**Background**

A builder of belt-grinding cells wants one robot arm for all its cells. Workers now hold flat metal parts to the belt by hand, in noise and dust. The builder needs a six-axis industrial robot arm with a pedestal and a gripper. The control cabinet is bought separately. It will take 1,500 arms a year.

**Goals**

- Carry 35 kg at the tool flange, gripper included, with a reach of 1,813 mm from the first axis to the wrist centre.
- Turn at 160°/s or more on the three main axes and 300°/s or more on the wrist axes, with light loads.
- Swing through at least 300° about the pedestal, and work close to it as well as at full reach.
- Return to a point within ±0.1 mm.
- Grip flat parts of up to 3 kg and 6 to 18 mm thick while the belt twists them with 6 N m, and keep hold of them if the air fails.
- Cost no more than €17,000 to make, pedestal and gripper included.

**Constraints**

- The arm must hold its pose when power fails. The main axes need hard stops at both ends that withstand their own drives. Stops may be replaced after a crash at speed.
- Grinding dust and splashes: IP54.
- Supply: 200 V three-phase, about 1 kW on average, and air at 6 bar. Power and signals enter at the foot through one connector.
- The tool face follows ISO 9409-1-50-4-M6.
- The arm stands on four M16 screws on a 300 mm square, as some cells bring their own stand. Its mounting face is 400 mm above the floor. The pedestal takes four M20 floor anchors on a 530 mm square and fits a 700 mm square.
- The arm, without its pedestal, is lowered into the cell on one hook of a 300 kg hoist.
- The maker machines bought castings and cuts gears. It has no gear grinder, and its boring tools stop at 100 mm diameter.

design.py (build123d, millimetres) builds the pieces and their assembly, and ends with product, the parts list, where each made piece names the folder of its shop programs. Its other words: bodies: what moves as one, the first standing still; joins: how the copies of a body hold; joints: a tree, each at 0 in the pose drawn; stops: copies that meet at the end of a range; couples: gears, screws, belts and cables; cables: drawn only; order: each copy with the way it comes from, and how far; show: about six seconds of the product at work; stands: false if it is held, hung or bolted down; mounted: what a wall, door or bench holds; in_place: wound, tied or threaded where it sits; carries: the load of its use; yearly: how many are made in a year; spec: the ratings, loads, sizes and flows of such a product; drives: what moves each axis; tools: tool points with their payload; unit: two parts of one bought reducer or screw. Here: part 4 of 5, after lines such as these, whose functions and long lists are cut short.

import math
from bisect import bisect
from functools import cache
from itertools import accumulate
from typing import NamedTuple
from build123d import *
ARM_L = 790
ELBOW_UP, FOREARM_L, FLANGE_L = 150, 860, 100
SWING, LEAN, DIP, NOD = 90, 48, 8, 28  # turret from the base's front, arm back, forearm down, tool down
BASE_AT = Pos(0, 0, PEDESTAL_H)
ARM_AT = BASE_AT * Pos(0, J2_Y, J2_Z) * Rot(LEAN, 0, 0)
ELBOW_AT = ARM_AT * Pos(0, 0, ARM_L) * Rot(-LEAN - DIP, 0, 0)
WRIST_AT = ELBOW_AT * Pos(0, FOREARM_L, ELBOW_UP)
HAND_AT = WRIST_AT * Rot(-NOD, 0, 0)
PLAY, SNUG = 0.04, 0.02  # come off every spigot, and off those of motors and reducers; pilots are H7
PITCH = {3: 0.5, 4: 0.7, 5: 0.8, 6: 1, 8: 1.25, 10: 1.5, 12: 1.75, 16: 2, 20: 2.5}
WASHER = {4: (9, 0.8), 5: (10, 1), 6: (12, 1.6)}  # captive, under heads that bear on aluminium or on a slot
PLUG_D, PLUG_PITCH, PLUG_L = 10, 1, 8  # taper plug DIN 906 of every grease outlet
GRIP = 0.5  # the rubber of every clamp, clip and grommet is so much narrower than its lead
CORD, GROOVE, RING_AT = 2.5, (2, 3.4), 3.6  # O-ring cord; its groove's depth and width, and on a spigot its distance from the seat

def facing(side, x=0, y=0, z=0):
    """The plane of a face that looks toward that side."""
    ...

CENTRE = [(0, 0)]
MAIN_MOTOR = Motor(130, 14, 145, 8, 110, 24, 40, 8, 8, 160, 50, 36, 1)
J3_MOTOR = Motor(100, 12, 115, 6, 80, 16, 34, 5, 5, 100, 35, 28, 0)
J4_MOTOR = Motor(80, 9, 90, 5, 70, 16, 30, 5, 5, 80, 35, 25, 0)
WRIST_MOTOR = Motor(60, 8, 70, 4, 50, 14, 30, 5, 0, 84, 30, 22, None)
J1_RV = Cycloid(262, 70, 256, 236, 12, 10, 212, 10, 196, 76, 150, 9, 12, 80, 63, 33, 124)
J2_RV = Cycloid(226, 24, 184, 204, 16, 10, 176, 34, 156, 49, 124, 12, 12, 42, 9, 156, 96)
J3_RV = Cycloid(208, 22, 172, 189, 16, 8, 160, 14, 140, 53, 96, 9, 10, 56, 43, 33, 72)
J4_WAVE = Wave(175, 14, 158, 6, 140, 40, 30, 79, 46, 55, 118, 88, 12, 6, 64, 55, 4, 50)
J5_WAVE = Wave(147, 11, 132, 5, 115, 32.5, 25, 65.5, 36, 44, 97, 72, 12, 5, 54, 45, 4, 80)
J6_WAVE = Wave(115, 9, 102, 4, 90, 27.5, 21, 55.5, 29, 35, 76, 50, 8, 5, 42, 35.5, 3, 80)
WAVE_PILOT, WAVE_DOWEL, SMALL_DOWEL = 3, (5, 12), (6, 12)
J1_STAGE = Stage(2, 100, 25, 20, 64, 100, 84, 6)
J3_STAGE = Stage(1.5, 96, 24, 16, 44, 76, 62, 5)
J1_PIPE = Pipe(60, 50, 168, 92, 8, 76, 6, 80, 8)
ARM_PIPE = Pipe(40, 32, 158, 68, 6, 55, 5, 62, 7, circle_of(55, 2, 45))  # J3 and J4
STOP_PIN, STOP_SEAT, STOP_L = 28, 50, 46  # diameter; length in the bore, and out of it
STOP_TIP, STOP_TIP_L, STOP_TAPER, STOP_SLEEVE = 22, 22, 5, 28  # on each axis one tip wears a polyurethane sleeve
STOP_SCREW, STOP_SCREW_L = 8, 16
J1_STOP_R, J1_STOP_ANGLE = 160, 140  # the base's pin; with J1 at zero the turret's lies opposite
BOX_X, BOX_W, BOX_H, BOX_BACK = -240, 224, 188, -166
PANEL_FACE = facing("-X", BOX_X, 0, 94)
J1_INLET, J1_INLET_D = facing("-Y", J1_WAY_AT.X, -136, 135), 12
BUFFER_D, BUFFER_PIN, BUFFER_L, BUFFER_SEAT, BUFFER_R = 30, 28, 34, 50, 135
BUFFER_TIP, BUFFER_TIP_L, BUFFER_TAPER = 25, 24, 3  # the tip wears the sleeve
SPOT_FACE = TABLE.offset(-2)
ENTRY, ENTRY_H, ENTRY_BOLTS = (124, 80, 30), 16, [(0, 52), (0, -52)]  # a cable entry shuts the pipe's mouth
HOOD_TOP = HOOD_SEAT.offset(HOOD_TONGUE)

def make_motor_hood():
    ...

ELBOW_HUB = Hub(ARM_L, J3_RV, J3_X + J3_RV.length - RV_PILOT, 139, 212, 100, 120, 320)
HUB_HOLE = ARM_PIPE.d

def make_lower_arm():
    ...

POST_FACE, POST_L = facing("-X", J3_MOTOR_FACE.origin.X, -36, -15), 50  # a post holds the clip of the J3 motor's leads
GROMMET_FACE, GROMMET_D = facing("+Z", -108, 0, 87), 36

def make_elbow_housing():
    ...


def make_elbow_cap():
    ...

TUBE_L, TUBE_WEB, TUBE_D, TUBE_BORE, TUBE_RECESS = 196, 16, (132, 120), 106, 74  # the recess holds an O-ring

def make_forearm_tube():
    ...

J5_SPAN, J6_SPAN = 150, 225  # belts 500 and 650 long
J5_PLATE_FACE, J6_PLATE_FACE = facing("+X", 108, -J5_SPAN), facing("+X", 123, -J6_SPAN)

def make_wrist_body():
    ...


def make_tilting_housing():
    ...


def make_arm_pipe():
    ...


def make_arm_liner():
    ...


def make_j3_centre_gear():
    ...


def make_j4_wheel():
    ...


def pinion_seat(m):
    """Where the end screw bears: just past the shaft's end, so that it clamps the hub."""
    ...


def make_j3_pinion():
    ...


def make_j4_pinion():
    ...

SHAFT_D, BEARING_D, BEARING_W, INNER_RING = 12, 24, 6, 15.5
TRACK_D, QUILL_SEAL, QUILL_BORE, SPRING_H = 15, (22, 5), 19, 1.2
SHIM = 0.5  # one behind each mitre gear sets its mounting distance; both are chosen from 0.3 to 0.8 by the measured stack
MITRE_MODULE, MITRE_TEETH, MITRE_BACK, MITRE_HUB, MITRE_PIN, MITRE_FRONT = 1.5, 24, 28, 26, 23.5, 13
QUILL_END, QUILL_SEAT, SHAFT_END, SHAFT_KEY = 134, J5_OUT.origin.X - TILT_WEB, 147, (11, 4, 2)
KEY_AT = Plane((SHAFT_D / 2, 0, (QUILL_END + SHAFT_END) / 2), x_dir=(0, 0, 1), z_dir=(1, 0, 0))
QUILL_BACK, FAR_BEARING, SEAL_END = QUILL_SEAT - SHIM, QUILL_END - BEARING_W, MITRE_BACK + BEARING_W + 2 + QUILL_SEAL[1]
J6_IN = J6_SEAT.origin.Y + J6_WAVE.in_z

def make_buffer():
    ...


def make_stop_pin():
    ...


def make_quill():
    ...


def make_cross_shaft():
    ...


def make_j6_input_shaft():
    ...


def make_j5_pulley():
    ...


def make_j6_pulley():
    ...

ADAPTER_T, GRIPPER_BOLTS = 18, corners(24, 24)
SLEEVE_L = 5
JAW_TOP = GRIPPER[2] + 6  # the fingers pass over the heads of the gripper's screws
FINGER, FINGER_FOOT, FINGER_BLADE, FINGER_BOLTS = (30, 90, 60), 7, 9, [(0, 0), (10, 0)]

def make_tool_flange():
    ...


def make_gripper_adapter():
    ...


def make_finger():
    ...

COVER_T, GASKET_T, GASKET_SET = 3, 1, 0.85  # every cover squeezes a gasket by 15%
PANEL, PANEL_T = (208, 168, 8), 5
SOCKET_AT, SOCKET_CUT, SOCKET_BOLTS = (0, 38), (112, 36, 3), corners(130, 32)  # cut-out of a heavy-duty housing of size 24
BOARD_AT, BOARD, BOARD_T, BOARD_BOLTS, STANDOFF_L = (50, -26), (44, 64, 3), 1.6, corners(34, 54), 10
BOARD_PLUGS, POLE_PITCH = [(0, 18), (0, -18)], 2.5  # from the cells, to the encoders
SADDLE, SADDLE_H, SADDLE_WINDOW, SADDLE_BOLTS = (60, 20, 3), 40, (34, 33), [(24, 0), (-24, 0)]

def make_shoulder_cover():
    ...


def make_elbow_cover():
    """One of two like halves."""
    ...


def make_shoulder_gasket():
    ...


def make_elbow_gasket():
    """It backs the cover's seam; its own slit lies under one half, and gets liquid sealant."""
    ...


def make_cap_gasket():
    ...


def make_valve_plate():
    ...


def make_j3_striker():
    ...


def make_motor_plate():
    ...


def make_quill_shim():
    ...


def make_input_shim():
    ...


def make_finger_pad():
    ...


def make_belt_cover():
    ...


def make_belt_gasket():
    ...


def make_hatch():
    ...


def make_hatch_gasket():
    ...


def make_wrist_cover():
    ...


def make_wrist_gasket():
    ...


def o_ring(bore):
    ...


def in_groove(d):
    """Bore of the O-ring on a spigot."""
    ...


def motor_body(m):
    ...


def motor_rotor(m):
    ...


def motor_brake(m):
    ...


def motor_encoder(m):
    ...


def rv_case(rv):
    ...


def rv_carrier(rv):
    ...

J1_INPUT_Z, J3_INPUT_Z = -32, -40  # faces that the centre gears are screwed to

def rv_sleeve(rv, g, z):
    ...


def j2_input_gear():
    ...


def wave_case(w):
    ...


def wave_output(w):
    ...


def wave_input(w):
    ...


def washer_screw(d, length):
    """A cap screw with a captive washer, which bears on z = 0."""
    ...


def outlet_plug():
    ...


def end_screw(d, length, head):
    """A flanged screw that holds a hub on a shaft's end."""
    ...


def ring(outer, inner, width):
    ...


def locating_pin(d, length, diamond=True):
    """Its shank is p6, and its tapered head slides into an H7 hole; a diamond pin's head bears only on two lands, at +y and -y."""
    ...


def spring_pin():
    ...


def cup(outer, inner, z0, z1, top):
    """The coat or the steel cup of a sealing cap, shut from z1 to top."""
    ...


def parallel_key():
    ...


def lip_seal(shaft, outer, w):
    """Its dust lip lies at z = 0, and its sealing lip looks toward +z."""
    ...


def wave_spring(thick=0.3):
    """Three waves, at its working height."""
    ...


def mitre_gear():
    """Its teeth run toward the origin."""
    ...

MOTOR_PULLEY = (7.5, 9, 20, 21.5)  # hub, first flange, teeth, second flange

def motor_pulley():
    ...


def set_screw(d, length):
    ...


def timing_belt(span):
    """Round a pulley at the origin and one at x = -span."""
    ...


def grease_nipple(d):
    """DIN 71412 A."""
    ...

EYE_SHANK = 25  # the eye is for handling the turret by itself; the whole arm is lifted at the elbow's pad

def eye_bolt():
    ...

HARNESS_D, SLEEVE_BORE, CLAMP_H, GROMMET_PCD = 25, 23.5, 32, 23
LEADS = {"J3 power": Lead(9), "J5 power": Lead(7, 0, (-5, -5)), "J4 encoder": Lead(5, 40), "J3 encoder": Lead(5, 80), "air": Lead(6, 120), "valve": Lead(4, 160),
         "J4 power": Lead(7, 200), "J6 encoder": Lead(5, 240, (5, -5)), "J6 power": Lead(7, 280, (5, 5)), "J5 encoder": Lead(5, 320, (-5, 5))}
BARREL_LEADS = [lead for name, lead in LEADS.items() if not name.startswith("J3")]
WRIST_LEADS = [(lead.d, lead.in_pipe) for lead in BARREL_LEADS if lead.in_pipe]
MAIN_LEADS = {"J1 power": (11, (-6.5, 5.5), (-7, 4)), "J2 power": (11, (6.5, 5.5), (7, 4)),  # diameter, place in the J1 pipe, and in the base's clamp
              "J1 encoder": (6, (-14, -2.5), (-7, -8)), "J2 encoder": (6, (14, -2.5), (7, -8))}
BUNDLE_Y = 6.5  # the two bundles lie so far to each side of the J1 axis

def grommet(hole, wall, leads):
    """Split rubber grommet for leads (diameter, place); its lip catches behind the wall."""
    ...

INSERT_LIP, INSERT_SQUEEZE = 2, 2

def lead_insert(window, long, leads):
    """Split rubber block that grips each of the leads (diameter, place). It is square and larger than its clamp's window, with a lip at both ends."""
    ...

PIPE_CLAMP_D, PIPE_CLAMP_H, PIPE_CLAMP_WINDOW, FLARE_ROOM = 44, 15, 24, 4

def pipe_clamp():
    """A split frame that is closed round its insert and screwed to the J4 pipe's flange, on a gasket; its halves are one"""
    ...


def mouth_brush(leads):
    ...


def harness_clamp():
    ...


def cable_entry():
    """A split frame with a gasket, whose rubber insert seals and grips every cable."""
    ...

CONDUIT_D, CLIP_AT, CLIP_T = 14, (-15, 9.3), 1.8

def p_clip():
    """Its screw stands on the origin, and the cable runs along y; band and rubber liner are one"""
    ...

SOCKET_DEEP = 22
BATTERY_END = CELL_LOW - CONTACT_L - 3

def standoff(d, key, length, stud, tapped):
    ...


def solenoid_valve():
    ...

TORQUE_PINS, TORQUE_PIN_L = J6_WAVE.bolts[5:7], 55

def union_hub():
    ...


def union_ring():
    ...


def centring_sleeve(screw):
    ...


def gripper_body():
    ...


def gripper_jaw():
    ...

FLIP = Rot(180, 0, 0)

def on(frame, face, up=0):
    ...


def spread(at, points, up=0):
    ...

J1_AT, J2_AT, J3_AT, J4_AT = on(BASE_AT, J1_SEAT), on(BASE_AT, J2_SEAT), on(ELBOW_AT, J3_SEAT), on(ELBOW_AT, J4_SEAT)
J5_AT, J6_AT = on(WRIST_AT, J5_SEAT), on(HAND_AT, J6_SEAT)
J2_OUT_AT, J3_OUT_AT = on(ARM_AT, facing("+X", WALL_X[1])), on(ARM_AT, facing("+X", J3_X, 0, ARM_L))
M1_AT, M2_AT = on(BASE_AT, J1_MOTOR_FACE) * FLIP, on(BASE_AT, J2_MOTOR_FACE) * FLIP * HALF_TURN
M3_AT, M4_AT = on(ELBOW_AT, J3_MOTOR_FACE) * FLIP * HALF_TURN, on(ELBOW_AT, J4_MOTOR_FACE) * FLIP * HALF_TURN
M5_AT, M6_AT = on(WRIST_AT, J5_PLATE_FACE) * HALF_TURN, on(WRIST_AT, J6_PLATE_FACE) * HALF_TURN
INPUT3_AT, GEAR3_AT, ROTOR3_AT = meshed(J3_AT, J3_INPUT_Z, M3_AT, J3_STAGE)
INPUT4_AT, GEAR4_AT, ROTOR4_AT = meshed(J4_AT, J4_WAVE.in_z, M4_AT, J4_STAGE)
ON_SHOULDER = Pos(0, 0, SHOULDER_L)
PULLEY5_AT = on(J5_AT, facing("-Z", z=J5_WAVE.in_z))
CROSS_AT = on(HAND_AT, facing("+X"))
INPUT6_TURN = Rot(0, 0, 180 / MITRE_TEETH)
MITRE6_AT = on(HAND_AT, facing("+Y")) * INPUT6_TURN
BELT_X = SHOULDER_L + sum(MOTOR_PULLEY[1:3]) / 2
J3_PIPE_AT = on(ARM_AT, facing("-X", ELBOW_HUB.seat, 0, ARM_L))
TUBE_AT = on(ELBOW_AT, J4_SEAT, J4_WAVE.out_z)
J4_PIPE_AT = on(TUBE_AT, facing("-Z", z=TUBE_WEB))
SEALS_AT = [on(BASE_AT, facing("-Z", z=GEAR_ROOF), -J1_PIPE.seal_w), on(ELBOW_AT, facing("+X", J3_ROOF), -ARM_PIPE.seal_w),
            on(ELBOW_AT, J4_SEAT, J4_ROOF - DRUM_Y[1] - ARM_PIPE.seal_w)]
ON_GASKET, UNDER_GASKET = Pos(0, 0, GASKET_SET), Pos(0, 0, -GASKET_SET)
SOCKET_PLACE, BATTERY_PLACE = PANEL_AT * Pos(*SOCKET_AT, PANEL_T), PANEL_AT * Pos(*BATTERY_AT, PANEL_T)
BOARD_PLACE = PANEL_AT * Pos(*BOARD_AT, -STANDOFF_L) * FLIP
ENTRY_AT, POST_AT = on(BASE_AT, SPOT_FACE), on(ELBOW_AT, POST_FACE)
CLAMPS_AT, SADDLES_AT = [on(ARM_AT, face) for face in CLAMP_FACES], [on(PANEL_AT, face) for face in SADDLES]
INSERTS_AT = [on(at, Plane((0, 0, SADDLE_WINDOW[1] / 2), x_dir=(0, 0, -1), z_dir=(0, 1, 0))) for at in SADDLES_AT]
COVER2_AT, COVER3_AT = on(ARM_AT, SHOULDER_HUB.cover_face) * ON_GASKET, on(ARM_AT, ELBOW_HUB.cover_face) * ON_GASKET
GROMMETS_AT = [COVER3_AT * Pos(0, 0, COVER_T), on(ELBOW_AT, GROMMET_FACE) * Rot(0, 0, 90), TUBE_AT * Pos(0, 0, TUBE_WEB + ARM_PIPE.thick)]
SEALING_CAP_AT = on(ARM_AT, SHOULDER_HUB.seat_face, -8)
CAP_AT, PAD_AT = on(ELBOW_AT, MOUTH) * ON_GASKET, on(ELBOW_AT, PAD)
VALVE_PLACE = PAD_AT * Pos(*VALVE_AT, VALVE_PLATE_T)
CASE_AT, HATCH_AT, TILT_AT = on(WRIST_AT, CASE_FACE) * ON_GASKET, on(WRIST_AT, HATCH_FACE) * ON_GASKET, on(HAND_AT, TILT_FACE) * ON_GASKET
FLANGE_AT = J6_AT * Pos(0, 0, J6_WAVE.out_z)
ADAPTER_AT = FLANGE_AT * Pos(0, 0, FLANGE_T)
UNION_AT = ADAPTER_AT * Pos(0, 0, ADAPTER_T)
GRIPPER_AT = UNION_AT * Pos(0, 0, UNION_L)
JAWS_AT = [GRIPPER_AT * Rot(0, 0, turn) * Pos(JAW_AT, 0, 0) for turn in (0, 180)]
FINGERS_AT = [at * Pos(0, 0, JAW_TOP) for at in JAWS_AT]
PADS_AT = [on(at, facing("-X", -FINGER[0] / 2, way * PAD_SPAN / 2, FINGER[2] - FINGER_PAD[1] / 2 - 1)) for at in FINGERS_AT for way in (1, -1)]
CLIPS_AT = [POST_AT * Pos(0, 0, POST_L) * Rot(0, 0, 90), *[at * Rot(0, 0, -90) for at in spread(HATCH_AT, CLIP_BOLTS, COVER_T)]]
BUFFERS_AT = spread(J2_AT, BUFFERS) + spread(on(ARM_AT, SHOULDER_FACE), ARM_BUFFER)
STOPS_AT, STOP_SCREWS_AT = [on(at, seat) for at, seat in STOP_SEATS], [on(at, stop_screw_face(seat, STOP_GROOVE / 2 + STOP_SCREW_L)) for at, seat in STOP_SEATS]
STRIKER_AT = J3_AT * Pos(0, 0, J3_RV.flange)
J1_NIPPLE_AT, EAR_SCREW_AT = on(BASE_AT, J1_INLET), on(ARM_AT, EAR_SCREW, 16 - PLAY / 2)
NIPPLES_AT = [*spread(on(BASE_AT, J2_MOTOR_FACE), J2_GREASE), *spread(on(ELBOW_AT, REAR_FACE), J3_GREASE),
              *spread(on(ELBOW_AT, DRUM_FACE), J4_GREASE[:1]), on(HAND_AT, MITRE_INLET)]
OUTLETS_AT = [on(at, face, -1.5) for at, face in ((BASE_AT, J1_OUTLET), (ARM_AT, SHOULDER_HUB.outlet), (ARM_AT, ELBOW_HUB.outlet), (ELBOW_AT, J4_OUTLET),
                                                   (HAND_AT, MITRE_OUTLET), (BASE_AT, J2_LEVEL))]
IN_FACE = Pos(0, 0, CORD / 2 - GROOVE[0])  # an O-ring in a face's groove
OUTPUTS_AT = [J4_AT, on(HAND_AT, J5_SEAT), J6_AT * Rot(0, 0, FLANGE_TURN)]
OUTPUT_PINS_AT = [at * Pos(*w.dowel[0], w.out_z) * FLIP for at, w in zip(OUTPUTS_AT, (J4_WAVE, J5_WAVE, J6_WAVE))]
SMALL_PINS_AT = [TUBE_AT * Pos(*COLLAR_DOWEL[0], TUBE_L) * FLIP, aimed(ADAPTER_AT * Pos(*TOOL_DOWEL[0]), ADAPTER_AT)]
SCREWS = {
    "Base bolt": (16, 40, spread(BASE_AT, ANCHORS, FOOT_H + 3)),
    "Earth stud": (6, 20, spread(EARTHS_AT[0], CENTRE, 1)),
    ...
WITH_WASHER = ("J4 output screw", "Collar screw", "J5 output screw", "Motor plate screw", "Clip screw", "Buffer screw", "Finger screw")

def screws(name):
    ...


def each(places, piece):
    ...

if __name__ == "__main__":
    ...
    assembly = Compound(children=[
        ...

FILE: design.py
        *each([M1_AT, M2_AT], motor_brake(MAIN_MOTOR)),  # Main brake
        *each([M1_AT, M2_AT], motor_encoder(MAIN_MOTOR)),  # Main encoder
        *each([M1_AT * Pos(0, 0, RING_AT), M2_AT * Pos(0, 0, RING_AT)], o_ring(in_groove(MAIN_MOTOR.pilot))),  # Main motor O-ring
        ENTRY_AT * cable_entry(),  # Cable entry-1
        BASE_AT * make_motor_hood(),  # Motor hood-1
        on(BASE_AT, HOOD_TOP) * eye_bolt(),  # Eye bolt-1
        J2_AT * rv_case(J2_RV),  # J2 case-1
        J2_OUT_AT * rv_carrier(J2_RV),  # J2 carrier-1
        J2_OUT_AT * Pos(0, 0, J2_RV.length) * IN_FACE * o_ring(J2_RV.ring),  # J2 output O-ring-1
        J2_AT * j2_input_gear(),  # J2 input-1
        J2_AT * Pos(0, 0, -RING_AT) * o_ring(in_groove(J2_RV.spigot)),  # J2 O-ring-1
        *each(BUFFERS_AT, make_buffer()),  # Buffer
        *each([at * Pos(0, 0, BUFFER_L - BUFFER_TIP_L) for at in BUFFERS_AT], ring(BUFFER_D, BUFFER_TIP - GRIP, BUFFER_TIP_L - 1)),  # Buffer sleeve
        EAR_SCREW_AT * set_screw(8, 16),  # Buffer set screw-1
        *each(STOPS_AT, make_stop_pin()),  # Stop pin
        *each([at * Pos(0, 0, STOP_L - STOP_TIP_L) for at in STOPS_AT[1:]], ring(STOP_SLEEVE, STOP_TIP - GRIP, STOP_TIP_L - 1)),  # Stop sleeve
        *each(STOP_SCREWS_AT, set_screw(STOP_SCREW, STOP_SCREW_L)),  # Stop set screw
        STRIKER_AT * make_j3_striker(),  # J3 striker-1
        ARM_AT * make_lower_arm(),  # Lower arm-1
        SEALING_CAP_AT * cup(HUB_HOLE + 0.25, HUB_HOLE - 1.6, 0, 6.2, 7),  # Sealing cap-1
        SEALING_CAP_AT * cup(HUB_HOLE - 1.6, HUB_HOLE - 3.2, 0, 5.4, 6.2),  # Sealing cap cup-1
        COVER2_AT * UNDER_GASKET * make_shoulder_gasket(),  # Shoulder gasket-1
        COVER2_AT * make_shoulder_cover(),  # Shoulder cover-1
        COVER3_AT * UNDER_GASKET * make_elbow_gasket(),  # Elbow gasket-1
        *each([COVER3_AT * Rot(0, 0, turn) for turn in (-90, 90)], make_elbow_cover()),  # Elbow cover
        *each(CLAMPS_AT, harness_clamp()),  # Harness clamp
        GROMMETS_AT[0] * grommet(GROMMET_D, COVER_T + GASKET_SET, [(HARNESS_D, (0, 0))]),  # Harness grommet-1
        GROMMETS_AT[1] * grommet(GROMMET_D, 7, [(lead.d, lead.in_grommet) for lead in BARREL_LEADS]),  # Barrel grommet-1
        GROMMETS_AT[2] * pipe_clamp(),  # Pipe clamp-1
        GROMMETS_AT[2] * Pos(0, 0, (PIPE_CLAMP_H + FLARE_ROOM) / 2) * lead_insert(PIPE_CLAMP_WINDOW, PIPE_CLAMP_H - FLARE_ROOM, WRIST_LEADS),  # Pipe grommet-1
        TUBE_AT * Pos(0, 0, TUBE_WEB - ARM_PIPE.length) * mouth_brush(WRIST_LEADS),  # Mouth brush-1
        POST_AT * standoff(5, 8, POST_L, 8, 15),  # Clip post-1
        *each(CLIPS_AT, p_clip()),  # P-clip
        *each([J3_PIPE_AT, J4_PIPE_AT], make_arm_pipe()),  # Arm pipe
        *each([J3_PIPE_AT, J4_PIPE_AT], make_arm_liner()),  # Arm liner
        *each([at * Pos(0, 0, RING_AT) for at in (J3_PIPE_AT, J4_PIPE_AT)], o_ring(in_groove(ARM_PIPE.d))),  # Arm pipe O-ring
        *each(SEALS_AT[1:], lip_seal(ARM_PIPE.d - PLAY, ARM_PIPE.seal, ARM_PIPE.seal_w)),  # Arm lip seal
        J3_OUT_AT * rv_carrier(J3_RV),  # J3 carrier-1
        J3_OUT_AT * Pos(0, 0, J3_RV.length) * IN_FACE * o_ring(J3_RV.ring),  # J3 output O-ring-1
        J3_AT * rv_case(J3_RV),  # J3 case-1
        INPUT3_AT * rv_sleeve(J3_RV, J3_STAGE, J3_INPUT_Z),  # J3 input-1
        J3_AT * Pos(0, 0, -RING_AT) * o_ring(in_groove(J3_RV.spigot)),  # J3 O-ring-1
        GEAR3_AT * make_j3_centre_gear(),  # J3 centre gear-1
        ROTOR3_AT * ON_SHOULDER * make_j3_pinion(),  # J3 pinion-1
        *each([at * ON_SHOULDER * Pos(0, 0, pinion_seat(m)) for at, m in ((ROTOR3_AT, J3_MOTOR), (ROTOR4_AT, J4_MOTOR))], end_screw(5, 10, 23)),  # Pinion end screw
        ELBOW_AT * make_elbow_housing(),  # Elbow housing-1
        M3_AT * motor_body(J3_MOTOR),  # J3 motor-1
        ROTOR3_AT * motor_rotor(J3_MOTOR),  # J3 rotor-1
        M3_AT * motor_brake(J3_MOTOR),  # J3 brake-1
        M3_AT * motor_encoder(J3_MOTOR),  # J3 encoder-1
        M3_AT * Pos(0, 0, RING_AT) * o_ring(in_groove(J3_MOTOR.pilot)),  # J3 motor O-ring-1
        CAP_AT * UNDER_GASKET * make_cap_gasket(),  # Cap gasket-1
        CAP_AT * make_elbow_cap(),  # Elbow cap-1
        J1_NIPPLE_AT * grease_nipple(J1_INLET_D),  # J1 nipple-1
        *each(NIPPLES_AT, grease_nipple(6)),  # Grease nipple
        *each(OUTLETS_AT, outlet_plug()),  # Outlet plug
        PAD_AT * make_valve_plate(),  # Valve plate-1
        VALVE_PLACE * solenoid_valve(),  # Valve-1
        M4_AT * motor_body(J4_MOTOR),  # J4 motor-1
        ROTOR4_AT * motor_rotor(J4_MOTOR),  # J4 rotor-1
        M4_AT * motor_brake(J4_MOTOR),  # J4 brake-1
        M4_AT * motor_encoder(J4_MOTOR),  # J4 encoder-1
        M4_AT * Pos(0, 0, RING_AT) * o_ring(in_groove(J4_MOTOR.pilot)),  # J4 motor O-ring-1
        ROTOR4_AT * ON_SHOULDER * make_j4_pinion(),  # J4 pinion-1
        GEAR4_AT * make_j4_wheel(),  # J4 wheel-1
        J4_AT * wave_case(J4_WAVE),  # J4 case-1
        J4_AT * IN_FACE * o_ring(J4_WAVE.body),  # J4 O-ring-1
        TUBE_AT * FLIP * IN_FACE * o_ring(TUBE_RECESS - 2 * CORD),  # J4 output O-ring-1
        OUTPUTS_AT[0] * wave_output(J4_WAVE),  # J4 output-1
        INPUT4_AT * wave_input(J4_WAVE),  # J4 input-1
        TUBE_AT * make_forearm_tube(),  # Forearm tube-1
        *each(SMALL_PINS_AT, locating_pin(*SMALL_DOWEL)),  # Small diamond pin
        *each(OUTPUT_PINS_AT, locating_pin(*WAVE_DOWEL)),  # Output diamond pin
        WRIST_AT * make_wrist_body(),  # Wrist body-1
        *each([M5_AT, M6_AT], make_motor_plate()),  # Motor plate
        *each([M5_AT, M6_AT], motor_body(WRIST_MOTOR)),  # Wrist motor
        *each([M5_AT, M6_AT], motor_rotor(WRIST_MOTOR)),  # Wrist rotor
        *each([M5_AT, M6_AT], motor_brake(WRIST_MOTOR)),  # Wrist brake
        *each([M5_AT, M6_AT], motor_encoder(WRIST_MOTOR)),  # Wrist encoder
        *each([M5_AT * ON_SHOULDER, M6_AT * ON_SHOULDER], motor_pulley()),  # Motor pulley
        *each([on(at * ON_SHOULDER, facing("-X", -WRIST_MOTOR.shaft / 2 - 8, 0, MOTOR_PULLEY[0] / 2)) for at in (M5_AT, M6_AT)], set_screw(4, 8)),  # Pulley set screw
        on(WRIST_AT, facing("+X", J5_PLATE_FACE.origin.X + BELT_X)) * timing_belt(J5_SPAN),  # J5 belt-1
        on(WRIST_AT, facing("+X", J6_PLATE_FACE.origin.X + BELT_X)) * timing_belt(J6_SPAN),  # J6 belt-1
        PULLEY5_AT * make_j5_pulley(),  # J5 pulley-1
        CASE_AT * UNDER_GASKET * make_belt_gasket(),  # Belt gasket-1
        CASE_AT * make_belt_cover(),  # Belt cover-1
        HATCH_AT * UNDER_GASKET * make_hatch_gasket(),  # Hatch gasket-1
        HATCH_AT * make_hatch(),  # Hatch-1
        J5_AT * wave_case(J5_WAVE),  # J5 case-1
        OUTPUTS_AT[1] * wave_output(J5_WAVE),  # J5 output-1
        J5_AT * wave_input(J5_WAVE),  # J5 input-1
        HAND_AT * make_tilting_housing(),  # Tilting housing-1
        CROSS_AT * make_quill(),  # Quill-1
        CROSS_AT * Pos(0, 0, QUILL_BACK) * make_quill_shim(),  # Quill shim-1
        CROSS_AT * Pos(0, 0, SEAL_END) * FLIP * lip_seal(TRACK_D, *QUILL_SEAL),  # Quill lip seal-1
        CROSS_AT * Pos(0, 0, FAR_BEARING - SPRING_H) * wave_spring(),  # Wave spring-1
        *each([CROSS_AT * Pos(0, 0, z) for z in (MITRE_BACK, FAR_BEARING)], ring(BEARING_D, 16.1, BEARING_W)),  # Outer ring
        *each([CROSS_AT * Pos(0, 0, z) for z in (MITRE_BACK, FAR_BEARING)], ring(15.8, SHAFT_D, BEARING_W)),  # Inner ring
        CROSS_AT * make_cross_shaft(),  # Cross shaft-1

        on(CROSS_AT, KEY_AT, -2.5) * parallel_key(),  # Key-1
        CROSS_AT * Pos(0, 0, QUILL_END) * make_j6_pulley(),  # J6 pulley-1
        CROSS_AT * Pos(0, 0, SHAFT_END + 0.5) * end_screw(4, 8, 20),  # Pulley end screw-1
        *each([CROSS_AT, MITRE6_AT], mitre_gear()),  # Mitre gear
        *each([on(at, facing("+X", -12, 0, MITRE_PIN)) for at in (CROSS_AT, MITRE6_AT)], spring_pin()),  # Cross pin
        MITRE6_AT * make_j6_input_shaft(),  # J6 input shaft-1
        MITRE6_AT * Pos(0, 0, J6_IN - SHIM) * make_input_shim(),  # Input shim-1
        TILT_AT * UNDER_GASKET * make_wrist_gasket(),  # Wrist gasket-1
        TILT_AT * make_wrist_cover(),  # Wrist cover-1
        J6_AT * wave_case(J6_WAVE),  # J6 case-1
        OUTPUTS_AT[2] * wave_output(J6_WAVE),  # J6 output-1
        J6_AT * INPUT6_TURN * wave_input(J6_WAVE),  # J6 input-1
        FLANGE_AT * make_tool_flange(),  # Tool flange-1
        ADAPTER_AT * make_gripper_adapter(),  # Gripper adapter-1
        UNION_AT * union_hub(),  # Union hub-1
        UNION_AT * union_ring(),  # Union ring-1
        *each(spread(J6_AT, TORQUE_PINS, J6_WAVE.flange), standoff(4, 7, TORQUE_PIN_L, 16, 0)),  # Torque pin
        *each([p for at in (UNION_AT, GRIPPER_AT) for p in spread(at, GRIPPER_BOLTS[::2], -SLEEVE_L / 2)], centring_sleeve(5)),  # Gripper sleeve
        GRIPPER_AT * gripper_body(),  # Gripper-1
        *each(JAWS_AT, gripper_jaw()),  # Jaw
        *each([p for at in FINGERS_AT for p in spread(at, FINGER_BOLTS, -SLEEVE_L / 2)], centring_sleeve(4)),  # Finger sleeve
        *each(FINGERS_AT, make_finger()),  # Finger
        *each(PADS_AT, make_finger_pad()),  # Finger pad
        *screws("Base bolt"),  # Base bolt
        *screws("Earth stud"),  # Earth stud
        *screws("Earth screw"),  # Earth screw
        *screws("Panel screw"),  # Panel screw
        *screws("Socket screw"),  # Socket screw
        *screws("Battery screw"),  # Battery screw
        *screws("Board screw"),  # Board screw
        *screws("Bracket screw"),  # Bracket screw
        *screws("Saddle screw"),  # Saddle screw
        *screws("J1 output screw"),  # J1 output screw
        *screws("J1 pipe screw"),  # J1 pipe screw
        *screws("J1 case screw"),  # J1 case screw
        *screws("J1 gear screw"),  # J1 gear screw
        *screws("J1 motor screw"),  # J1 motor screw
        *screws("J2 motor screw"),  # J2 motor screw
        *screws("J2 draw bolt"),  # J2 draw bolt
        *screws("J2 case screw"),  # J2 case screw
        *screws("Buffer screw"),  # Buffer screw
        *screws("Entry screw"),  # Entry screw
        *screws("Hood screw"),  # Hood screw
        *screws("J2 output screw"),  # J2 output screw
        *screws("J3 output screw"),  # J3 output screw
        *screws("J3 pipe screw"),  # J3 pipe screw
        *screws("Hub cover screw"),  # Hub cover screw
        *screws("Clamp screw"),  # Clamp screw
        *screws("J3 case screw"),  # J3 case screw
        *screws("Striker screw"),  # Striker screw
        *screws("J3 gear screw"),  # J3 gear screw
        *screws("J3 motor screw"),  # J3 motor screw
        *screws("Clip screw"),  # Clip screw
        *screws("Cap screw"),  # Cap screw
        *screws("Plug screw"),  # Plug screw
        *screws("Valve plate screw"),  # Valve plate screw
        *screws("Valve screw"),  # Valve screw
        *screws("J4 case screw"),  # J4 case screw
        *screws("J4 gear screw"),  # J4 gear screw
        *screws("J4 motor screw"),  # J4 motor screw
        *screws("J4 output screw"),  # J4 output screw
        *screws("J4 pipe screw"),  # J4 pipe screw
        *screws("Pipe clamp screw"),  # Pipe clamp screw
        *screws("Collar screw"),  # Collar screw
        *screws("J5 case screw"),  # J5 case screw
        *screws("J5 pulley screw"),  # J5 pulley screw
        *screws("Wrist motor screw"),  # Wrist motor screw
        *screws("Motor plate screw"),  # Motor plate screw
        *screws("Belt cover screw"),  # Belt cover screw
        *screws("Hatch screw"),  # Hatch screw
        *screws("J5 output screw"),  # J5 output screw
        *screws("Quill screw"),  # Quill screw
        *screws("Wrist cover screw"),  # Wrist cover screw
        *screws("J6 case screw"),  # J6 case screw
        *screws("J6 input screw"),  # J6 input screw
        *screws("J6 output screw"),  # J6 output screw
        *screws("Adapter screw"),  # Adapter screw
        *screws("Gripper screw"),  # Gripper screw
        *screws("Finger screw"),  # Finger screw
    ])


# ---------------------------------------------------------------- the product
def point(at, x=0, y=0, z=0):
    return [round(v, 3) for v in (at * Pos(x, y, z)).position]


def heading(at, x=0, y=0, z=1):
    return [round(v, 6) for v in ((at * Pos(x, y, z)).position - at.position).normalized()]


def all_of(*names):
    return [f"{name}-{k + 1}" for name in names for k in range(len(SCREWS[name][2]))]


def several(name, *numbers):
    return [f"{name}-{k}" for k in numbers]


def made(name, material, finish, **more):
    return {name: {"folder": name.lower().replace(" ", "_"), "material": material, "finish": finish, **more}}


def bought(name, material, finish, grams, threads=(), **more):
    return {"bought": name, "material": material, "finish": finish, "grams": grams, **({"threads": list(threads)} if threads else {}), **more}


def thread(d, points, z0, z1, male=False):
    return [{"male": male, "d": d, "pitch": PITCH[d], "from": [u, v, z0], "to": [u, v, z1]} for u, v in points]


def servo(prefix, m, rating, grams, in_grease=True):
    # A motor whose shaft stands in a gear room has a lip seal of its own in its pilot, which isn't drawn
    seal = "shaft oil seal, " if in_grease else ""
    name = f"AC servo motor {rating}, 200 V, with {seal}24 V spring brake and 17 bit absolute encoder"
    end = thread(m.end_screw, CENTRE, m.reach, m.reach - 2.5 * m.end_screw) if m.end_screw else ()
    return {f"{prefix} motor": bought(name, "steel", "black paint", round(0.58 * grams)), f"{prefix} rotor": bought(name, "steel", "bright steel", round(0.24 * grams), end),
            f"{prefix} brake": bought(name, "steel", "black paint", round(0.15 * grams)), f"{prefix} encoder": bought(name, "PBT-GF30", "red plastic", round(0.03 * grams))}


def cycloid(axis, rv, name, grams, inputs=()):
    return {f"{axis} case": bought(name, "alloy steel", "blackened steel", grams[0]),
            f"{axis} carrier": bought(name, "alloy steel", "blackened steel", grams[1], thread(rv.out_screw, rv.out_bolts, rv.length, rv.length - 19)),
            f"{axis} input": bought(name, "alloy steel", "bright steel", grams[2], inputs)}


def strain_wave(axis, w, size, torque, grams):
    name = f"strain wave reducer, sealed, with crossed rollers, hollow shaft and output spigot, size {size}, {w.ratio} to 1, {torque} N m"
    return {f"{axis} case": bought(name, "alloy steel", "blackened steel", grams[0]),
            f"{axis} output": bought(name, "bearing steel", "bright steel", grams[1], thread(w.out_screw, w.out_bolts, w.out_z, w.out_z - 2 * w.out_screw)),
            f"{axis} input": bought(name, "alloy steel", "bright steel", grams[2], thread(w.in_screw, w.in_bolts, w.in_z, w.in_z + 5.5))}


def screw_for(name):
    d, length, _ = SCREWS[name]
    if name not in WITH_WASHER:
        return {"bought": f"ISO4762 M{d}x{length}", "finish": "blackened steel"}
    return bought(f"socket cap screw M{d} x {length}, class 12.9, with captive washer {WASHER[d][0]} across", "steel", "blackened steel",
                  round(0.00785 * washer_screw(d, length).volume, 1), thread(d, CENTRE, 0, WASHER[d][1] - length, True))


def o_ring_for(bore):
    return {"bought": f"ORING {bore:g}x{CORD}", "material": "rubber NBR", "finish": "black rubber"}


def hinge(name, fixed, moving, at, limits=None, way=1):
    return {"name": name, "type": "hinge", "on": fixed, "moves": moving, "at": point(at), "axis": heading(at, z=way), **({"range": limits} if limits else {})}


def put(names, at, travel, way=(0, 0, 1)):
    """A step: the copies come along a direction of that place."""
    return {"put": [names] if isinstance(names, str) else names, "from": heading(at, *way), "travel": travel}


def screw_in(name, *numbers):
    _, length, places = SCREWS[name]
    return put(several(name, *numbers) if numbers else all_of(name), places[numbers[0] - 1 if numbers else 0], length + 12)


def round_about(names, places, centre, lift):
    """Steps for copies that come in from the side, toward the centre's axis, and then down their own."""
    ways = [(centre.inverse() * at).position for at in places]
    return [{"put": [name], "path": [[lift * v for v in heading(at)], [round(300 * v, 3) for v in heading(centre, p.X, p.Y, 0)]]} for name, at, p in zip(names, places, ways)]


def stretched(name):
    return {"put": [name], "in_place": "opened"}


def group(name, *steps):
    return {"group": name, "steps": list(steps)}


def piped(name, kind, k, at):
    return group(name, {"put": [f"{kind} pipe-{k}"]}, put(f"{kind} liner-{k}", at, 190), stretched(f"{kind} pipe O-ring-{k}"))


def motor_parts(prefix, k=1):
    return [f"{prefix} {part}-{k}" for part in ("motor", "rotor", "brake", "encoder")]


def motor_fixed(prefix, k=1):
    return [f"{prefix} {part}-{k}" for part in ("motor", "brake", "encoder")]


def unit(axis, output):
    return {"put": [f"{axis} case-1", f"{axis} {output}-1", f"{axis} input-1"]}


def run(on_body, at, *stations):
    """Stations of a cable, each a point and a direction in that place."""
    return [[on_body, point(at, *p), heading(at, *way)] for p, way in stations]


def cable(d, finish, *runs):
    return {"d": d, "finish": finish, "through": [station for stations in runs for station in stations]}


def plugged(on_body, at, m, k):
    mouth, way = m.sockets[k]
    return run(on_body, at, (mouth, [-v for v in way]))


def followed(first, *stations):
    """Planes across a bundle at its stations (point, direction), carried on from the first without twist."""
    planes = [first]
    for p, way in stations:
        last, way = planes[-1], Vector(way).normalized()
        mid = last.z_dir + way
        planes.append(Plane(p, x_dir=last.x_dir - mid * (2 * last.x_dir.dot(mid) / mid.dot(mid)), z_dir=way))
    return planes


def in_bundle(on_body, at, planes, place):
    return run(on_body, at, *[(plane.from_local_coords(place), plane.z_dir) for plane in planes])


def up_the_base(side, place, clamped):
    """From the socket through a clamp, round a slack loop, and up the J1 pipe to the cable entry; side is -1 or 1."""
    clamp = INSERTS_AT[side > 0]
    _, y, z = (BASE_AT.inverse() * clamp).position
    socket = Plane((BOX_X - GASKET_SET - PANEL_T + SOCKET_DEEP, y, PANEL_FACE.origin.Z - SOCKET_AT[1]), x_dir=(0, 0, 1), z_dir=ALONG_X)
    entry, *loop = followed(facing("+Z", 0, side * BUNDLE_Y, SPOT_FACE.origin.Z), ((0, side * BUNDLE_Y, 82), (0, 0, 1)), ((52, side * 12, 28), (-1, 0, 0)),
                            ((104, side * 64, 28), (0, -side, 0)), ((52, side * 116, 32), (1, 0, -0.1)),
                            ((-24, side * 74, 46), (1, 0.8 * side, -0.25)), ((-100, y, z), ALONG_X))
    return (in_bundle("ground", BASE_AT, [socket], clamped) + in_bundle("ground", clamp, [Plane.XY.offset(way * (SADDLE[1] / 2 + INSERT_LIP)) for way in (-1, 1)], clamped)
            + in_bundle("ground", BASE_AT, loop[::-1], place) + in_bundle("turret", BASE_AT, [entry], place))


def main_lead(name, at, k, *stations):
    d, (u, v), clamped = MAIN_LEADS[name]
    return cable(d, "black rubber", up_the_base(1, (u, v), clamped), run("turret", ENTRY_AT, ((u, v + BUNDLE_Y, ENTRY_H), (0, 0, 1))), run("turret", BASE_AT, *stations),
                 plugged("turret", at, MAIN_MOTOR, k))


def into_barrel(name):
    """From the end of the harness's sleeve, loose through the J3 pipe."""
    place = LEADS[name].in_harness
    return (in_bundle("lower arm", ARM_AT, [facing("-X", SLEEVE_END, 0, ARM_L)], place)
            + in_bundle("elbow", ELBOW_AT, [facing("-X", ELBOW_HUB.seat - ARM_PIPE.length + 2)], place))


def j3_lead(name, k, off, *stations):
    """On through the clip, in which it lies so far off the middle, and round to the motor."""
    lead = LEADS[name]
    return cable(lead.d, "black rubber", into_barrel(name), in_bundle("elbow", ELBOW_AT, [facing("-X", -38 - off)], lead.in_harness),
                 run("elbow", CLIPS_AT[0], *[((CLIP_AT[0], y, CLIP_AT[1] + off), (0, 1, 0)) for y in (-6, 6)]),
                 run("elbow", ELBOW_AT, *stations), plugged("elbow", M3_AT, J3_MOTOR, k))


def barrel_lead(name, finish, *runs):
    """On up through the barrel's grommet and the valve plate."""
    lead = LEADS[name]
    return cable(lead.d, finish, into_barrel(name), run("elbow", GROMMETS_AT[1], *[((*lead.in_grommet, z), (0, 0, 1)) for z in (-12, 32)]), *runs)


def wrist_lead(name, at, k, *stations):
    """On through the J4 pipe, in which it twists, and its grommet to a wrist motor."""
    lead = LEADS[name]
    bend = followed(Plane(GROMMET_FACE.origin, x_dir=(0, 1, 0), z_dir=(0, 0, 1)), ((-80, 54, 166), (0.6, 1, 0)))[1:]
    return barrel_lead(name, "black rubber", in_bundle("elbow", ELBOW_AT, bend, lead.in_grommet), in_bundle("elbow", ELBOW_AT, [facing("+Y", 0, 172, ELBOW_UP)], lead.in_pipe),
                       run("forearm", GROMMETS_AT[2], ((*lead.in_pipe, PIPE_CLAMP_H + INSERT_LIP), (0, 0, 1))), run("forearm", WRIST_AT, *stations), plugged("forearm", at, WRIST_MOTOR, k))


def backup_wires(finish, u):
    """One pole from the cells to the backup board, and on from there to the socket."""
    (_, cells), (_, encoders) = BOARD_PLUGS
    return [cable(2, finish, run("ground", BATTERY_PLACE, ((u, 0, BATTERY_END), DOWN)), run("ground", BASE_AT, ((u - 168, 0, 124 + 2 * u), (0, 1, 0.1))),
                  run("ground", BOARD_PLACE, ((u, cells, 9), DOWN))),
            cable(2, finish, run("ground", BOARD_PLACE, ((u, encoders, 9), (0, 0, 1))), run("ground", BASE_AT, ((-200, 51 + u, 82), (0, 0, -1))),
                  run("ground", SOCKET_PLACE, ((51 + u, -6, -SOCKET_DEEP), (0, 0, 1))))]


YELLOW, GREY, BLACK, STEEL = "#e8c413 paint", "#38373b paint", "black paint", "bright steel"
IRON, CAST_AL, SHEET_AL, GEAR_STEEL, C45 = "ductile iron", "aluminium A356", "aluminium 5052-H32", "alloy steel 42CrMo4", "steel C45"
NITRILE, EARTH_WIRE = ("rubber NBR", "black rubber"), "#9bb82a plastic"
J3_POSE = LEAN + DIP  # the forearm lies so far below square to the lower arm
DOWN, ALONG_X = (0, 0, -1), (1, 0, 0)
SLEEVE_END = ELBOW_HUB.rim - 4  # just inside the elbow cover's grommet
GRIPPER_NAME = "parallel gripper with double-acting air cylinder and grip-keeping spring, stroke 8 mm a jaw, 6 bar, 1000 N, 400 N without air"
UNION_NAME = "rotary union for a robot flange, two air ways, 10 bar, hub 48, 32 long"
PIPE_CLAMP_NAME = "split cable entry frame with gasket and strain relief, IP67, square rubber insert for two cables of 7 and two of 5"
SEALING_CAP_NAME = "bore sealing cap 40 x 7, steel cup coated with nbr"
BEARING_NAME = "deep-groove ball bearing 6901-2Z, 12 x 24 x 6, shielded and greased for life"  # the far one lies outside the gear room
J1_STOPS = 180 - 2 * math.degrees(math.asin((STOP_TIP + STOP_SLEEVE) / 4 / J1_STOP_R))  # each way from the base's front
WORK_POSE = {"J1": -75, "J2": 62, "J3": 48, "J4": 0, "J5": 10}

product = {
    "name": "Six-axis industrial robot arm, 35 kg, on its pedestal",
    "yearly": 1500,
    # The foundry delivers the aluminium links heat-treated to T6.
    "pieces": {
        **made("Pedestal foot", "mild steel S235", BLACK), **made("Pedestal wall", "mild steel S235", BLACK), **made("Pedestal top", "mild steel S235", BLACK),
        **made("Base", "cast iron", GREY), **made("Connector panel", "mild steel S235", GREY), **made("Backup board", "FR4", "green"),
        **made("Clamp bracket", "mild steel S235", "zinc steel"), **made("Buffer", "structural steel S355", "blackened steel"),
        **made("J1 liner", "HDPE", "white plastic", set=True), **made("Arm liner", "HDPE", "white plastic", set=True),
        **made("Turret", IRON, YELLOW), **made("Motor hood", CAST_AL, YELLOW), **made("Lower arm", IRON, YELLOW),
        **made("Shoulder cover", SHEET_AL, YELLOW), **made("Elbow cover", SHEET_AL, YELLOW),
        **made("Elbow housing", CAST_AL, YELLOW), **made("Elbow cap", CAST_AL, YELLOW), **made("Valve plate", SHEET_AL, "aluminium"),
        **made("Forearm tube", CAST_AL, YELLOW), **made("Wrist body", CAST_AL, YELLOW), **made("Tilting housing", CAST_AL, YELLOW),
        **made("Belt cover", SHEET_AL, YELLOW), **made("Hatch", SHEET_AL, YELLOW), **made("Wrist cover", SHEET_AL, YELLOW),
        **made("Belt gasket", *NITRILE), **made("Hatch gasket", *NITRILE), **made("Wrist gasket", *NITRILE),
        **made("J1 pipe", C45, STEEL), **made("Arm pipe", C45, STEEL), **made("Motor plate", "mild steel S235", "zinc steel"),
        **made("J1 centre gear", GEAR_STEEL, STEEL), **made("J3 centre gear", GEAR_STEEL, STEEL), **made("J4 wheel", GEAR_STEEL, STEEL),
        **made("J1 pinion", GEAR_STEEL, STEEL), **made("J3 pinion", GEAR_STEEL, STEEL), **made("J4 pinion", GEAR_STEEL, STEEL),
        **made("J5 pulley", "aluminium 6061-T6", "aluminium"), **made("J6 pulley", "aluminium 6061-T6", "aluminium"),
        **made("Quill", C45, STEEL), **made("Cross shaft", C45, STEEL), **made("J6 input shaft", C45, STEEL), **made("Tool flange", C45, "nickel"),
        **made("Gripper adapter", "aluminium 6061-T6", "aluminium"), **made("Finger", "aluminium 6061-T6", "black anodised"), **made("Finger pad", *NITRILE),
        **made("Quill shim", "stainless steel 304", STEEL), **made("Input shim", "stainless steel 304", STEEL),
        **made("Panel gasket", *NITRILE), **made("Shoulder gasket", *NITRILE), **made("Elbow gasket", *NITRILE), **made("Cap gasket", *NITRILE),
        **made("Stop pin", "structural steel S355", "blackened steel"), **made("J3 striker", "structural steel S355", "blackened steel"),
        **servo("Main", MAIN_MOTOR, "4 kW, 13.5 N m, 5000 rpm at most", 13800), **servo("J3", J3_MOTOR, "1.5 kW, 6 N m, 5000 rpm at most", 5600),
        **servo("J4", J4_MOTOR, "0.75 kW, 2.4 N m, 5000 rpm at most", 3000), **servo("Wrist", WRIST_MOTOR, "0.6 kW, 2 N m, 6000 rpm at most", 1800, in_grease=False),
        **cycloid("J1", J1_RV, "cycloidal reducer, hollow, size 120, 33 to 1, 1180 N m, with output seal and main bearings for 4000 N m of tilt", (9500, 9000, 1500),
                  thread(6, J1_STAGE.bolts, J1_INPUT_Z, J1_INPUT_Z + 12)),
        **cycloid("J2", J2_RV, "cycloidal reducer, two-stage, size 160, 156 to 1, 1600 N m, with main bearings and output seal", (8000, 9500, 550)),
        **cycloid("J3", J3_RV, "cycloidal reducer, hollow, size 60, 33 to 1, 600 N m, with main bearings and output seal", (5200, 5500, 850), thread(5, J3_STAGE.bolts, J3_INPUT_Z, J3_INPUT_Z + 12)),
        **strain_wave("J4", J4_WAVE, 40, 137, (5300, 1600, 500)), **strain_wave("J5", J5_WAVE, 32, 118, (3060, 900, 400)), **strain_wave("J6", J6_WAVE, 25, 63, (1550, 480, 200)),
        "J1 O-ring": o_ring_for(in_groove(J1_RV.spigot)), "J2 O-ring": o_ring_for(in_groove(J2_RV.spigot)), "J3 O-ring": o_ring_for(in_groove(J3_RV.spigot)),
        "Main motor O-ring": o_ring_for(in_groove(MAIN_MOTOR.pilot)), "J3 motor O-ring": o_ring_for(in_groove(J3_MOTOR.pilot)), "J4 motor O-ring": o_ring_for(in_groove(J4_MOTOR.pilot)),
        "J1 output O-ring": o_ring_for(J1_RV.ring), "J2 output O-ring": o_ring_for(J2_RV.ring), "J3 output O-ring": o_ring_for(J3_RV.ring),
        "J4 O-ring": o_ring_for(J4_WAVE.body), "J4 output O-ring": o_ring_for(TUBE_RECESS - 2 * CORD),
        "J1 pipe O-ring": o_ring_for(in_groove(J1_PIPE.d)), "Arm pipe O-ring": o_ring_for(in_groove(ARM_PIPE.d)),
        "J1 lip seal": bought("rotary shaft seal 60 x 80 x 8, type AS with dust lip, nbr", "rubber NBR", "black rubber", 24),
        "Arm lip seal": bought("rotary shaft seal 40 x 62 x 7, type AS with dust lip, nbr", "rubber NBR", "black rubber", 17),
        "Quill lip seal": bought("rotary shaft seal 15 x 22 x 5, type AS with dust lip, fkm", "rubber FKM", "black rubber", 2),
        "Wave spring": bought("wave spring washer for bearing 6901, 23.6 x 19.8 x 0.3, free height 2.2, 35 N at 1.2", "spring steel", STEEL, 0.3, flexible=True),
        "Sealing cap": bought(SEALING_CAP_NAME, *NITRILE, 2.5), "Sealing cap cup": bought(SEALING_CAP_NAME, "steel", STEEL, 11),
        "Harness grommet": bought("split cable grommet for a 36 mm hole, one cable of 25", "rubber CR", "black rubber", 12),
        "Barrel grommet": bought("split cable grommet for a 36 mm hole, eight cables of 4 to 7", "rubber CR", "black rubber", 22),
        "Pipe clamp": bought(PIPE_CLAMP_NAME, "PA6", "black plastic", 20), "Pipe grommet": bought(PIPE_CLAMP_NAME, "rubber CR", "black rubber", 11),
        "Saddle clamp": bought("two-screw saddle clamp for a square cable insert 36", "PA6-GF30", "black plastic", 30),
        "Upper lead grommet": bought("split square cable insert 36, ten cables of 4 to 9", "rubber CR", "black rubber", 34),
        "Main lead grommet": bought("split square cable insert 36, two cables of 11 and two of 6", "rubber CR", "black rubber", 35),
        "Mouth brush": bought("split brush seal for cables, clip-on collar for a 40 mm pipe", "PA6", "black plastic", 12),
        "Buffer sleeve": bought("polyurethane tube 30 x 24.5, 90 Shore A, 23 long", "polyurethane rubber", "black rubber", 6),
        "Buffer set screw": {"bought": "ISO4026 M8x16"},
        "Stop sleeve": bought("polyurethane tube 28 x 21.5, 90 Shore A, 21 long", "polyurethane rubber", "black rubber", 6),
        "Stop set screw": {"bought": f"ISO4026 M{STOP_SCREW}x{STOP_SCREW_L}"},
        "Locating pin": bought("locating pin 8 x 20, hardened, shank p6, tapered round head e8", "steel", STEEL, 7.5),
        "Diamond pin": bought("locating pin 8 x 20, hardened, shank p6, tapered diamond head e8", "steel", STEEL, 6.3),
        "J1 nipple": bought("cone-head grease nipple M12 x 1", "steel", "zinc steel", 9,
                            [{"male": True, "d": J1_INLET_D, "pitch": PLUG_PITCH, "from": [0, 0, 0], "to": [0, 0, -5.5]}]),
        "Grease nipple": bought("cone-head grease nipple M6", "steel", "zinc steel", 3, thread(6, CENTRE, 0, -5.5, True)),
        "Outlet plug": bought("grease outlet plug M10 x 1, self-sealing taper thread, hexagon socket 5", "mild steel S235", "zinc steel", 3.9,
                              [{"male": True, "d": PLUG_D, "pitch": PLUG_PITCH, "from": [0, 0, 0], "to": [0, 0, -PLUG_L]}]),
        "Eye bolt": bought("eye bolt M8 x 25, long shank, grade 8, 400 kg", "steel", "zinc steel", 55, thread(8, CENTRE, 0, -EYE_SHANK, True)),
        "J1 end screw": bought("shaft end screw M8 x 16, flange 31", "steel", "blackened steel", 22, thread(8, CENTRE, 0, -16, True)),
        "Pinion end screw": bought("shaft end screw M5 x 10, flange 23", "steel", "blackened steel", 9, thread(5, CENTRE, 0, -10, True)),
        "Pulley end screw": bought("shaft end screw M4 x 8, flange 20", "steel", "blackened steel", 6, thread(4, CENTRE, 0, -8, True)),
        "Harness clamp": bought("two-screw cable clamp 25 mm with rubber insert, light series", "PA6", "black plastic", 36),
        "Cable entry": bought("split cable entry frame with gasket and strain relief, IP65, for one cable of 25, two of 11 and two of 6", "PA6", "black plastic", 150),
        "P-clip": bought("rubber-lined steel cable clip for 14 mm, band 12 wide, one M5 hole", "steel", "zinc steel", 7.8),
        "Clip post": bought("hexagon standoff M5 x 50, male and female", "steel", "zinc steel", 21, thread(5, CENTRE, 0, -8, True) + thread(5, CENTRE, POST_L, POST_L - 15)),
        "Socket": bought("heavy-duty modular panel connector, size 24, with gasket: power inlet 250 V 40 A, signal and air", "aluminium", "aluminium", 420),
        "Battery box": bought("panel battery box 4 x AA with lid and gasket, 6 V", "ABS", "black plastic", 45),
        "Battery lid": bought("panel battery box 4 x AA with lid and gasket, 6 V", "ABS", "black plastic", 12),
        "Cell": {"bought": "CELL AA"}, "Contact spring": bought("battery contact coil spring for AA, wire 0.7, free length 9", "spring steel", "nickel", 0.3),
        "Standoff": bought("hexagon standoff M3 x 10, male and female", "brass", "brass", 2, thread(3, CENTRE, 0, -PANEL_T, True) + thread(3, CENTRE, STANDOFF_L, STANDOFF_L - 6)),
        "Earth terminal": bought("ring terminal M6, 6 mm2", "copper", "tin", 2), "Earth nut": {"bought": "ISO4032 M6"},
        "Valve": bought("pneumatic solenoid valve 5/2, bistable, with pilot check valves, 24 V DC 2 W", "aluminium", "aluminium", 230),
        "Motor pulley": bought("timing pulley HTD 5M, 40 teeth, 9 mm belt, bore 14, keyway", "aluminium", "aluminium", 120,
                               [{"male": False, "d": 4, "pitch": PITCH[4], "from": [-7, 0, MOTOR_PULLEY[0] / 2], "to": [-16.5, 0, MOTOR_PULLEY[0] / 2]}]),
        "Pulley set screw": {"bought": "ISO4026 M4x8"},
        "J5 belt": bought("timing belt round-tooth 5 mm, 9 wide, endless, 500 long, 100 teeth", "rubber", "black rubber", 15, flexible=True),
        "J6 belt": bought("timing belt round-tooth 5 mm, 9 wide, endless, 650 long, 130 teeth", "rubber", "black rubber", 20, flexible=True),
        "Mitre gear": bought("mitre gear, module 1.5, 24 teeth, bore 12, hardened and ground", "steel", STEEL, 62),
        "Outer ring": bought(BEARING_NAME, "bearing steel 100Cr6", STEEL, 8), "Inner ring": bought(BEARING_NAME, "bearing steel 100Cr6", STEEL, 3),
        "Key": bought("parallel key 4 x 4 x 11, DIN 6885 A", "steel", STEEL, 1.3),
        "Small diamond pin": bought("locating pin 6 x 12, hardened, shank p6, tapered diamond head e8", "steel", STEEL, 2.1),
        "Output diamond pin": bought("locating pin 5 x 12, hardened, shank p6, tapered diamond head e8", "steel", STEEL, 1.5),
        "Cross pin": bought("slotted spring pin ISO 8752 3 x 24, heavy duty, 6.3 kN in double shear", "spring steel", "blackened steel", 0.8),
        "Base washer": {"bought": "ISO7089 M16"},
        "Gripper": bought(GRIPPER_NAME, "aluminium", "black anodised", 1050),
        "Jaw": bought(GRIPPER_NAME, "steel", STEEL, 55, thread(4, FINGER_BOLTS, JAW_TOP - SLEEVE_L / 2, JAW_TOP - 11)),
        "Union hub": bought(UNION_NAME, "aluminium", "black anodised", 150), "Union ring": bought(UNION_NAME, "aluminium", "black anodised", 160),
        "Torque pin": bought("hexagon stud M4 x 16, 7 across flats, 55 long, class 10.9", "steel", "blackened steel", 20, thread(4, CENTRE, 0, -16, True)),
        "Gripper sleeve": bought("centring sleeve 8 for M5, hardened", "steel", STEEL, 1), "Finger sleeve": bought("centring sleeve 6 for M4, hardened", "steel", STEEL, 0.5),
        **{name: screw_for(name) for name in SCREWS},
    },
    "bodies": {
        "ground": ["Pedestal foot-1"],
        "turret": ["Turret-1", "J1 case-1", "J1 O-ring-1", "J1 lip seal-1", *motor_fixed("Main", 1), *motor_fixed("Main", 2), *several("Main motor O-ring", 1, 2),
                   "Cable entry-1", "Motor hood-1", "Eye bolt-1", "J2 case-1", "J2 O-ring-1", *several("Buffer", 1, 2), *several("Buffer sleeve", 1, 2),
                   "Grease nipple-1", *several("Outlet plug", 1, 6), "Stop pin-2", "Stop sleeve-1", "Stop set screw-2",
                   *all_of("J1 case screw", "J1 motor screw", "J2 motor screw", "J2 case screw", "Buffer screw", "Entry screw", "Hood screw")],
        "J1 gear": ["J1 input-1", "J1 centre gear-1", *all_of("J1 gear screw")],
        "J1 rotor": ["Main rotor-1", "J1 pinion-1", "J1 end screw-1"],
        "J2 rotor": ["Main rotor-2", "J2 input-1", "J2 draw bolt-1"],
        "lower arm": ["Lower arm-1", "J2 carrier-1", "J3 carrier-1", "J2 output O-ring-1", "J3 output O-ring-1", "Buffer-3", "Sealing cap-1", "Sealing cap cup-1", *several("Diamond pin", 3, 4),
                      "Shoulder gasket-1", "Shoulder cover-1", "Elbow gasket-1", *several("Elbow cover", 1, 2), "Harness grommet-1", "Arm pipe-1", "Arm liner-1", "Arm pipe O-ring-1",
                      "Buffer sleeve-3", "Buffer set screw-1", *several("Harness clamp", 1, 2), *several("Clamp screw", 1, 2, 3, 4), *several("Outlet plug", 2, 3),
                      "Stop pin-3", "Stop sleeve-2", "Stop set screw-3", *all_of("J2 output screw", "J3 output screw", "J3 pipe screw", "Hub cover screw")],
        "elbow": ["Elbow housing-1", "J3 case-1", "J3 O-ring-1", *several("Arm lip seal", 1, 2), *motor_fixed("J3"), *motor_fixed("J4"), "J3 motor O-ring-1", "J4 motor O-ring-1",
                  "Clip post-1", "P-clip-1", "Clip screw-1", "Barrel grommet-1", "Cap gasket-1", "Elbow cap-1", *several("Grease nipple", 2, 3), "Outlet plug-4", "Plug screw-1",
                  "Valve plate-1", "Valve-1", "J4 case-1", "J4 O-ring-1", "J3 striker-1",
                  *all_of("J3 case screw", "Striker screw", "J3 motor screw", "Cap screw", "Valve plate screw", "Valve screw", "J4 case screw", "J4 motor screw")],
        "J3 gear": ["J3 input-1", "J3 centre gear-1", *all_of("J3 gear screw")],
        "J3 rotor": ["J3 rotor-1", "J3 pinion-1", "Pinion end screw-1"],
        "J4 gear": ["J4 input-1", "J4 wheel-1", *all_of("J4 gear screw")],
        "J4 rotor": ["J4 rotor-1", "J4 pinion-1", "Pinion end screw-2"],
        "forearm": ["Forearm tube-1", "J4 output-1", "J4 output O-ring-1", "Arm pipe-2", "Arm liner-2", "Arm pipe O-ring-2", "Pipe clamp-1", "Pipe grommet-1", "Mouth brush-1",
                    "Output diamond pin-1", "Small diamond pin-1", "Wrist body-1", *several("Motor plate", 1, 2), *motor_fixed("Wrist", 1), *motor_fixed("Wrist", 2),
                    "J5 belt-1", "J6 belt-1", "Belt gasket-1", "Belt cover-1", "Hatch gasket-1", "Hatch-1", *several("P-clip", 2, 3), *several("Clip screw", 2, 3), "J5 case-1",
                    *all_of("J4 output screw", "J4 pipe screw", "Pipe clamp screw", "Collar screw", "J5 case screw", "Wrist motor screw", "Motor plate screw", "Belt cover screw", "Hatch screw")],
        "J5 pulley": ["J5 input-1", "J5 pulley-1", *all_of("J5 pulley screw")],
        "J5 rotor": ["Wrist rotor-1", "Motor pulley-1", "Pulley set screw-1"],
        "J6 rotor": ["Wrist rotor-2", "Motor pulley-2", "Pulley set screw-2"],
        "hand": ["Tilting housing-1", "J5 output-1", "Quill-1", *several("Outer ring", 1, 2), "Wrist gasket-1", "Wrist cover-1", "J6 case-1",
                 "Output diamond pin-2", "Quill shim-1", "Quill lip seal-1", "Wave spring-1", "Grease nipple-4", "Outlet plug-5", "Union ring-1", *several("Torque pin", 1, 2),
                 *all_of("J5 output screw", "Quill screw", "Wrist cover screw", "J6 case screw")],
        "cross shaft": ["Cross shaft-1", *several("Inner ring", 1, 2), "Key-1", "J6 pulley-1", "Pulley end screw-1", "Mitre gear-1", "Cross pin-1"],
        "J6 gear": ["J6 input-1", "J6 input shaft-1", "Input shim-1", "Mitre gear-2", "Cross pin-2", *all_of("J6 input screw")],
        "flange": ["Tool flange-1", "J6 output-1", "Output diamond pin-3", "Small diamond pin-2", "Gripper adapter-1", "Union hub-1", *several("Gripper sleeve", 1, 2, 3, 4), "Gripper-1",
                   *all_of("J6 output screw", "Adapter screw", "Gripper screw")],
        "jaw 1": ["Jaw-1", "Finger-1", *several("Finger pad", 1, 2), *several("Finger sleeve", 1, 2), *several("Finger screw", 1, 2)],
        "jaw 2": ["Jaw-2", "Finger-2", *several("Finger pad", 3, 4), *several("Finger sleeve", 3, 4), *several("Finger screw", 3, 4)],
    },
    "joins": [
        # The pedestal has fillet welds all round; it is stress-relieved before its top is faced and reamed in one set-up.
        *[[wall, other, "weld"] for wall in several("Pedestal wall", 1, 2) for other in ("Pedestal foot-1", "Pedestal top-1")], ["Pedestal wall-1", "Pedestal wall-2", "weld"],
        *[[a, b, "press"] for a, b in (
            ("J1 lip seal-1", "Turret-1"), ("Arm lip seal-1", "Elbow housing-1"), ("Arm lip seal-2", "Elbow housing-1"), ("Quill lip seal-1", "Quill-1"), ("Sealing cap-1", "Lower arm-1"),
            ("Barrel grommet-1", "Elbow housing-1"), *[(f"Buffer sleeve-{k}", f"Buffer-{k}") for k in (1, 2, 3)],
            ("Stop sleeve-1", "Stop pin-2"), ("Stop sleeve-2", "Stop pin-3"), ("Cross pin-1", "Cross shaft-1"), ("Cross pin-2", "J6 input shaft-1"),
            # Bearing rings (K7, js5) have transition fits
            ("Small diamond pin-1", "Wrist body-1"), ("Small diamond pin-2", "Tool flange-1"),
            ("Locating pin-1", "Pedestal top-1"), ("Diamond pin-1", "Pedestal top-1"), ("Diamond pin-2", "Base-1"), ("Diamond pin-3", "Lower arm-1"), ("Diamond pin-4", "Lower arm-1"),
            ("Output diamond pin-1", "Forearm tube-1"), ("Output diamond pin-2", "Tilting housing-1"), ("Output diamond pin-3", "Tool flange-1"),
            ("Outer ring-1", "Quill-1"), ("Inner ring-1", "Cross shaft-1"), ("Inner ring-2", "Cross shaft-1"))],
        ["J1 liner-1", "J1 pipe-1", "stake"], *[[f"Arm liner-{k}", f"Arm pipe-{k}", "stake"] for k in (1, 2)], ["Mouth brush-1", "Arm pipe-2", "clamp"],
        *[[pad, f"Finger-{k}", "glue"] for k in (1, 2) for pad in several("Finger pad", 2 * k - 1, 2 * k)],
    ],
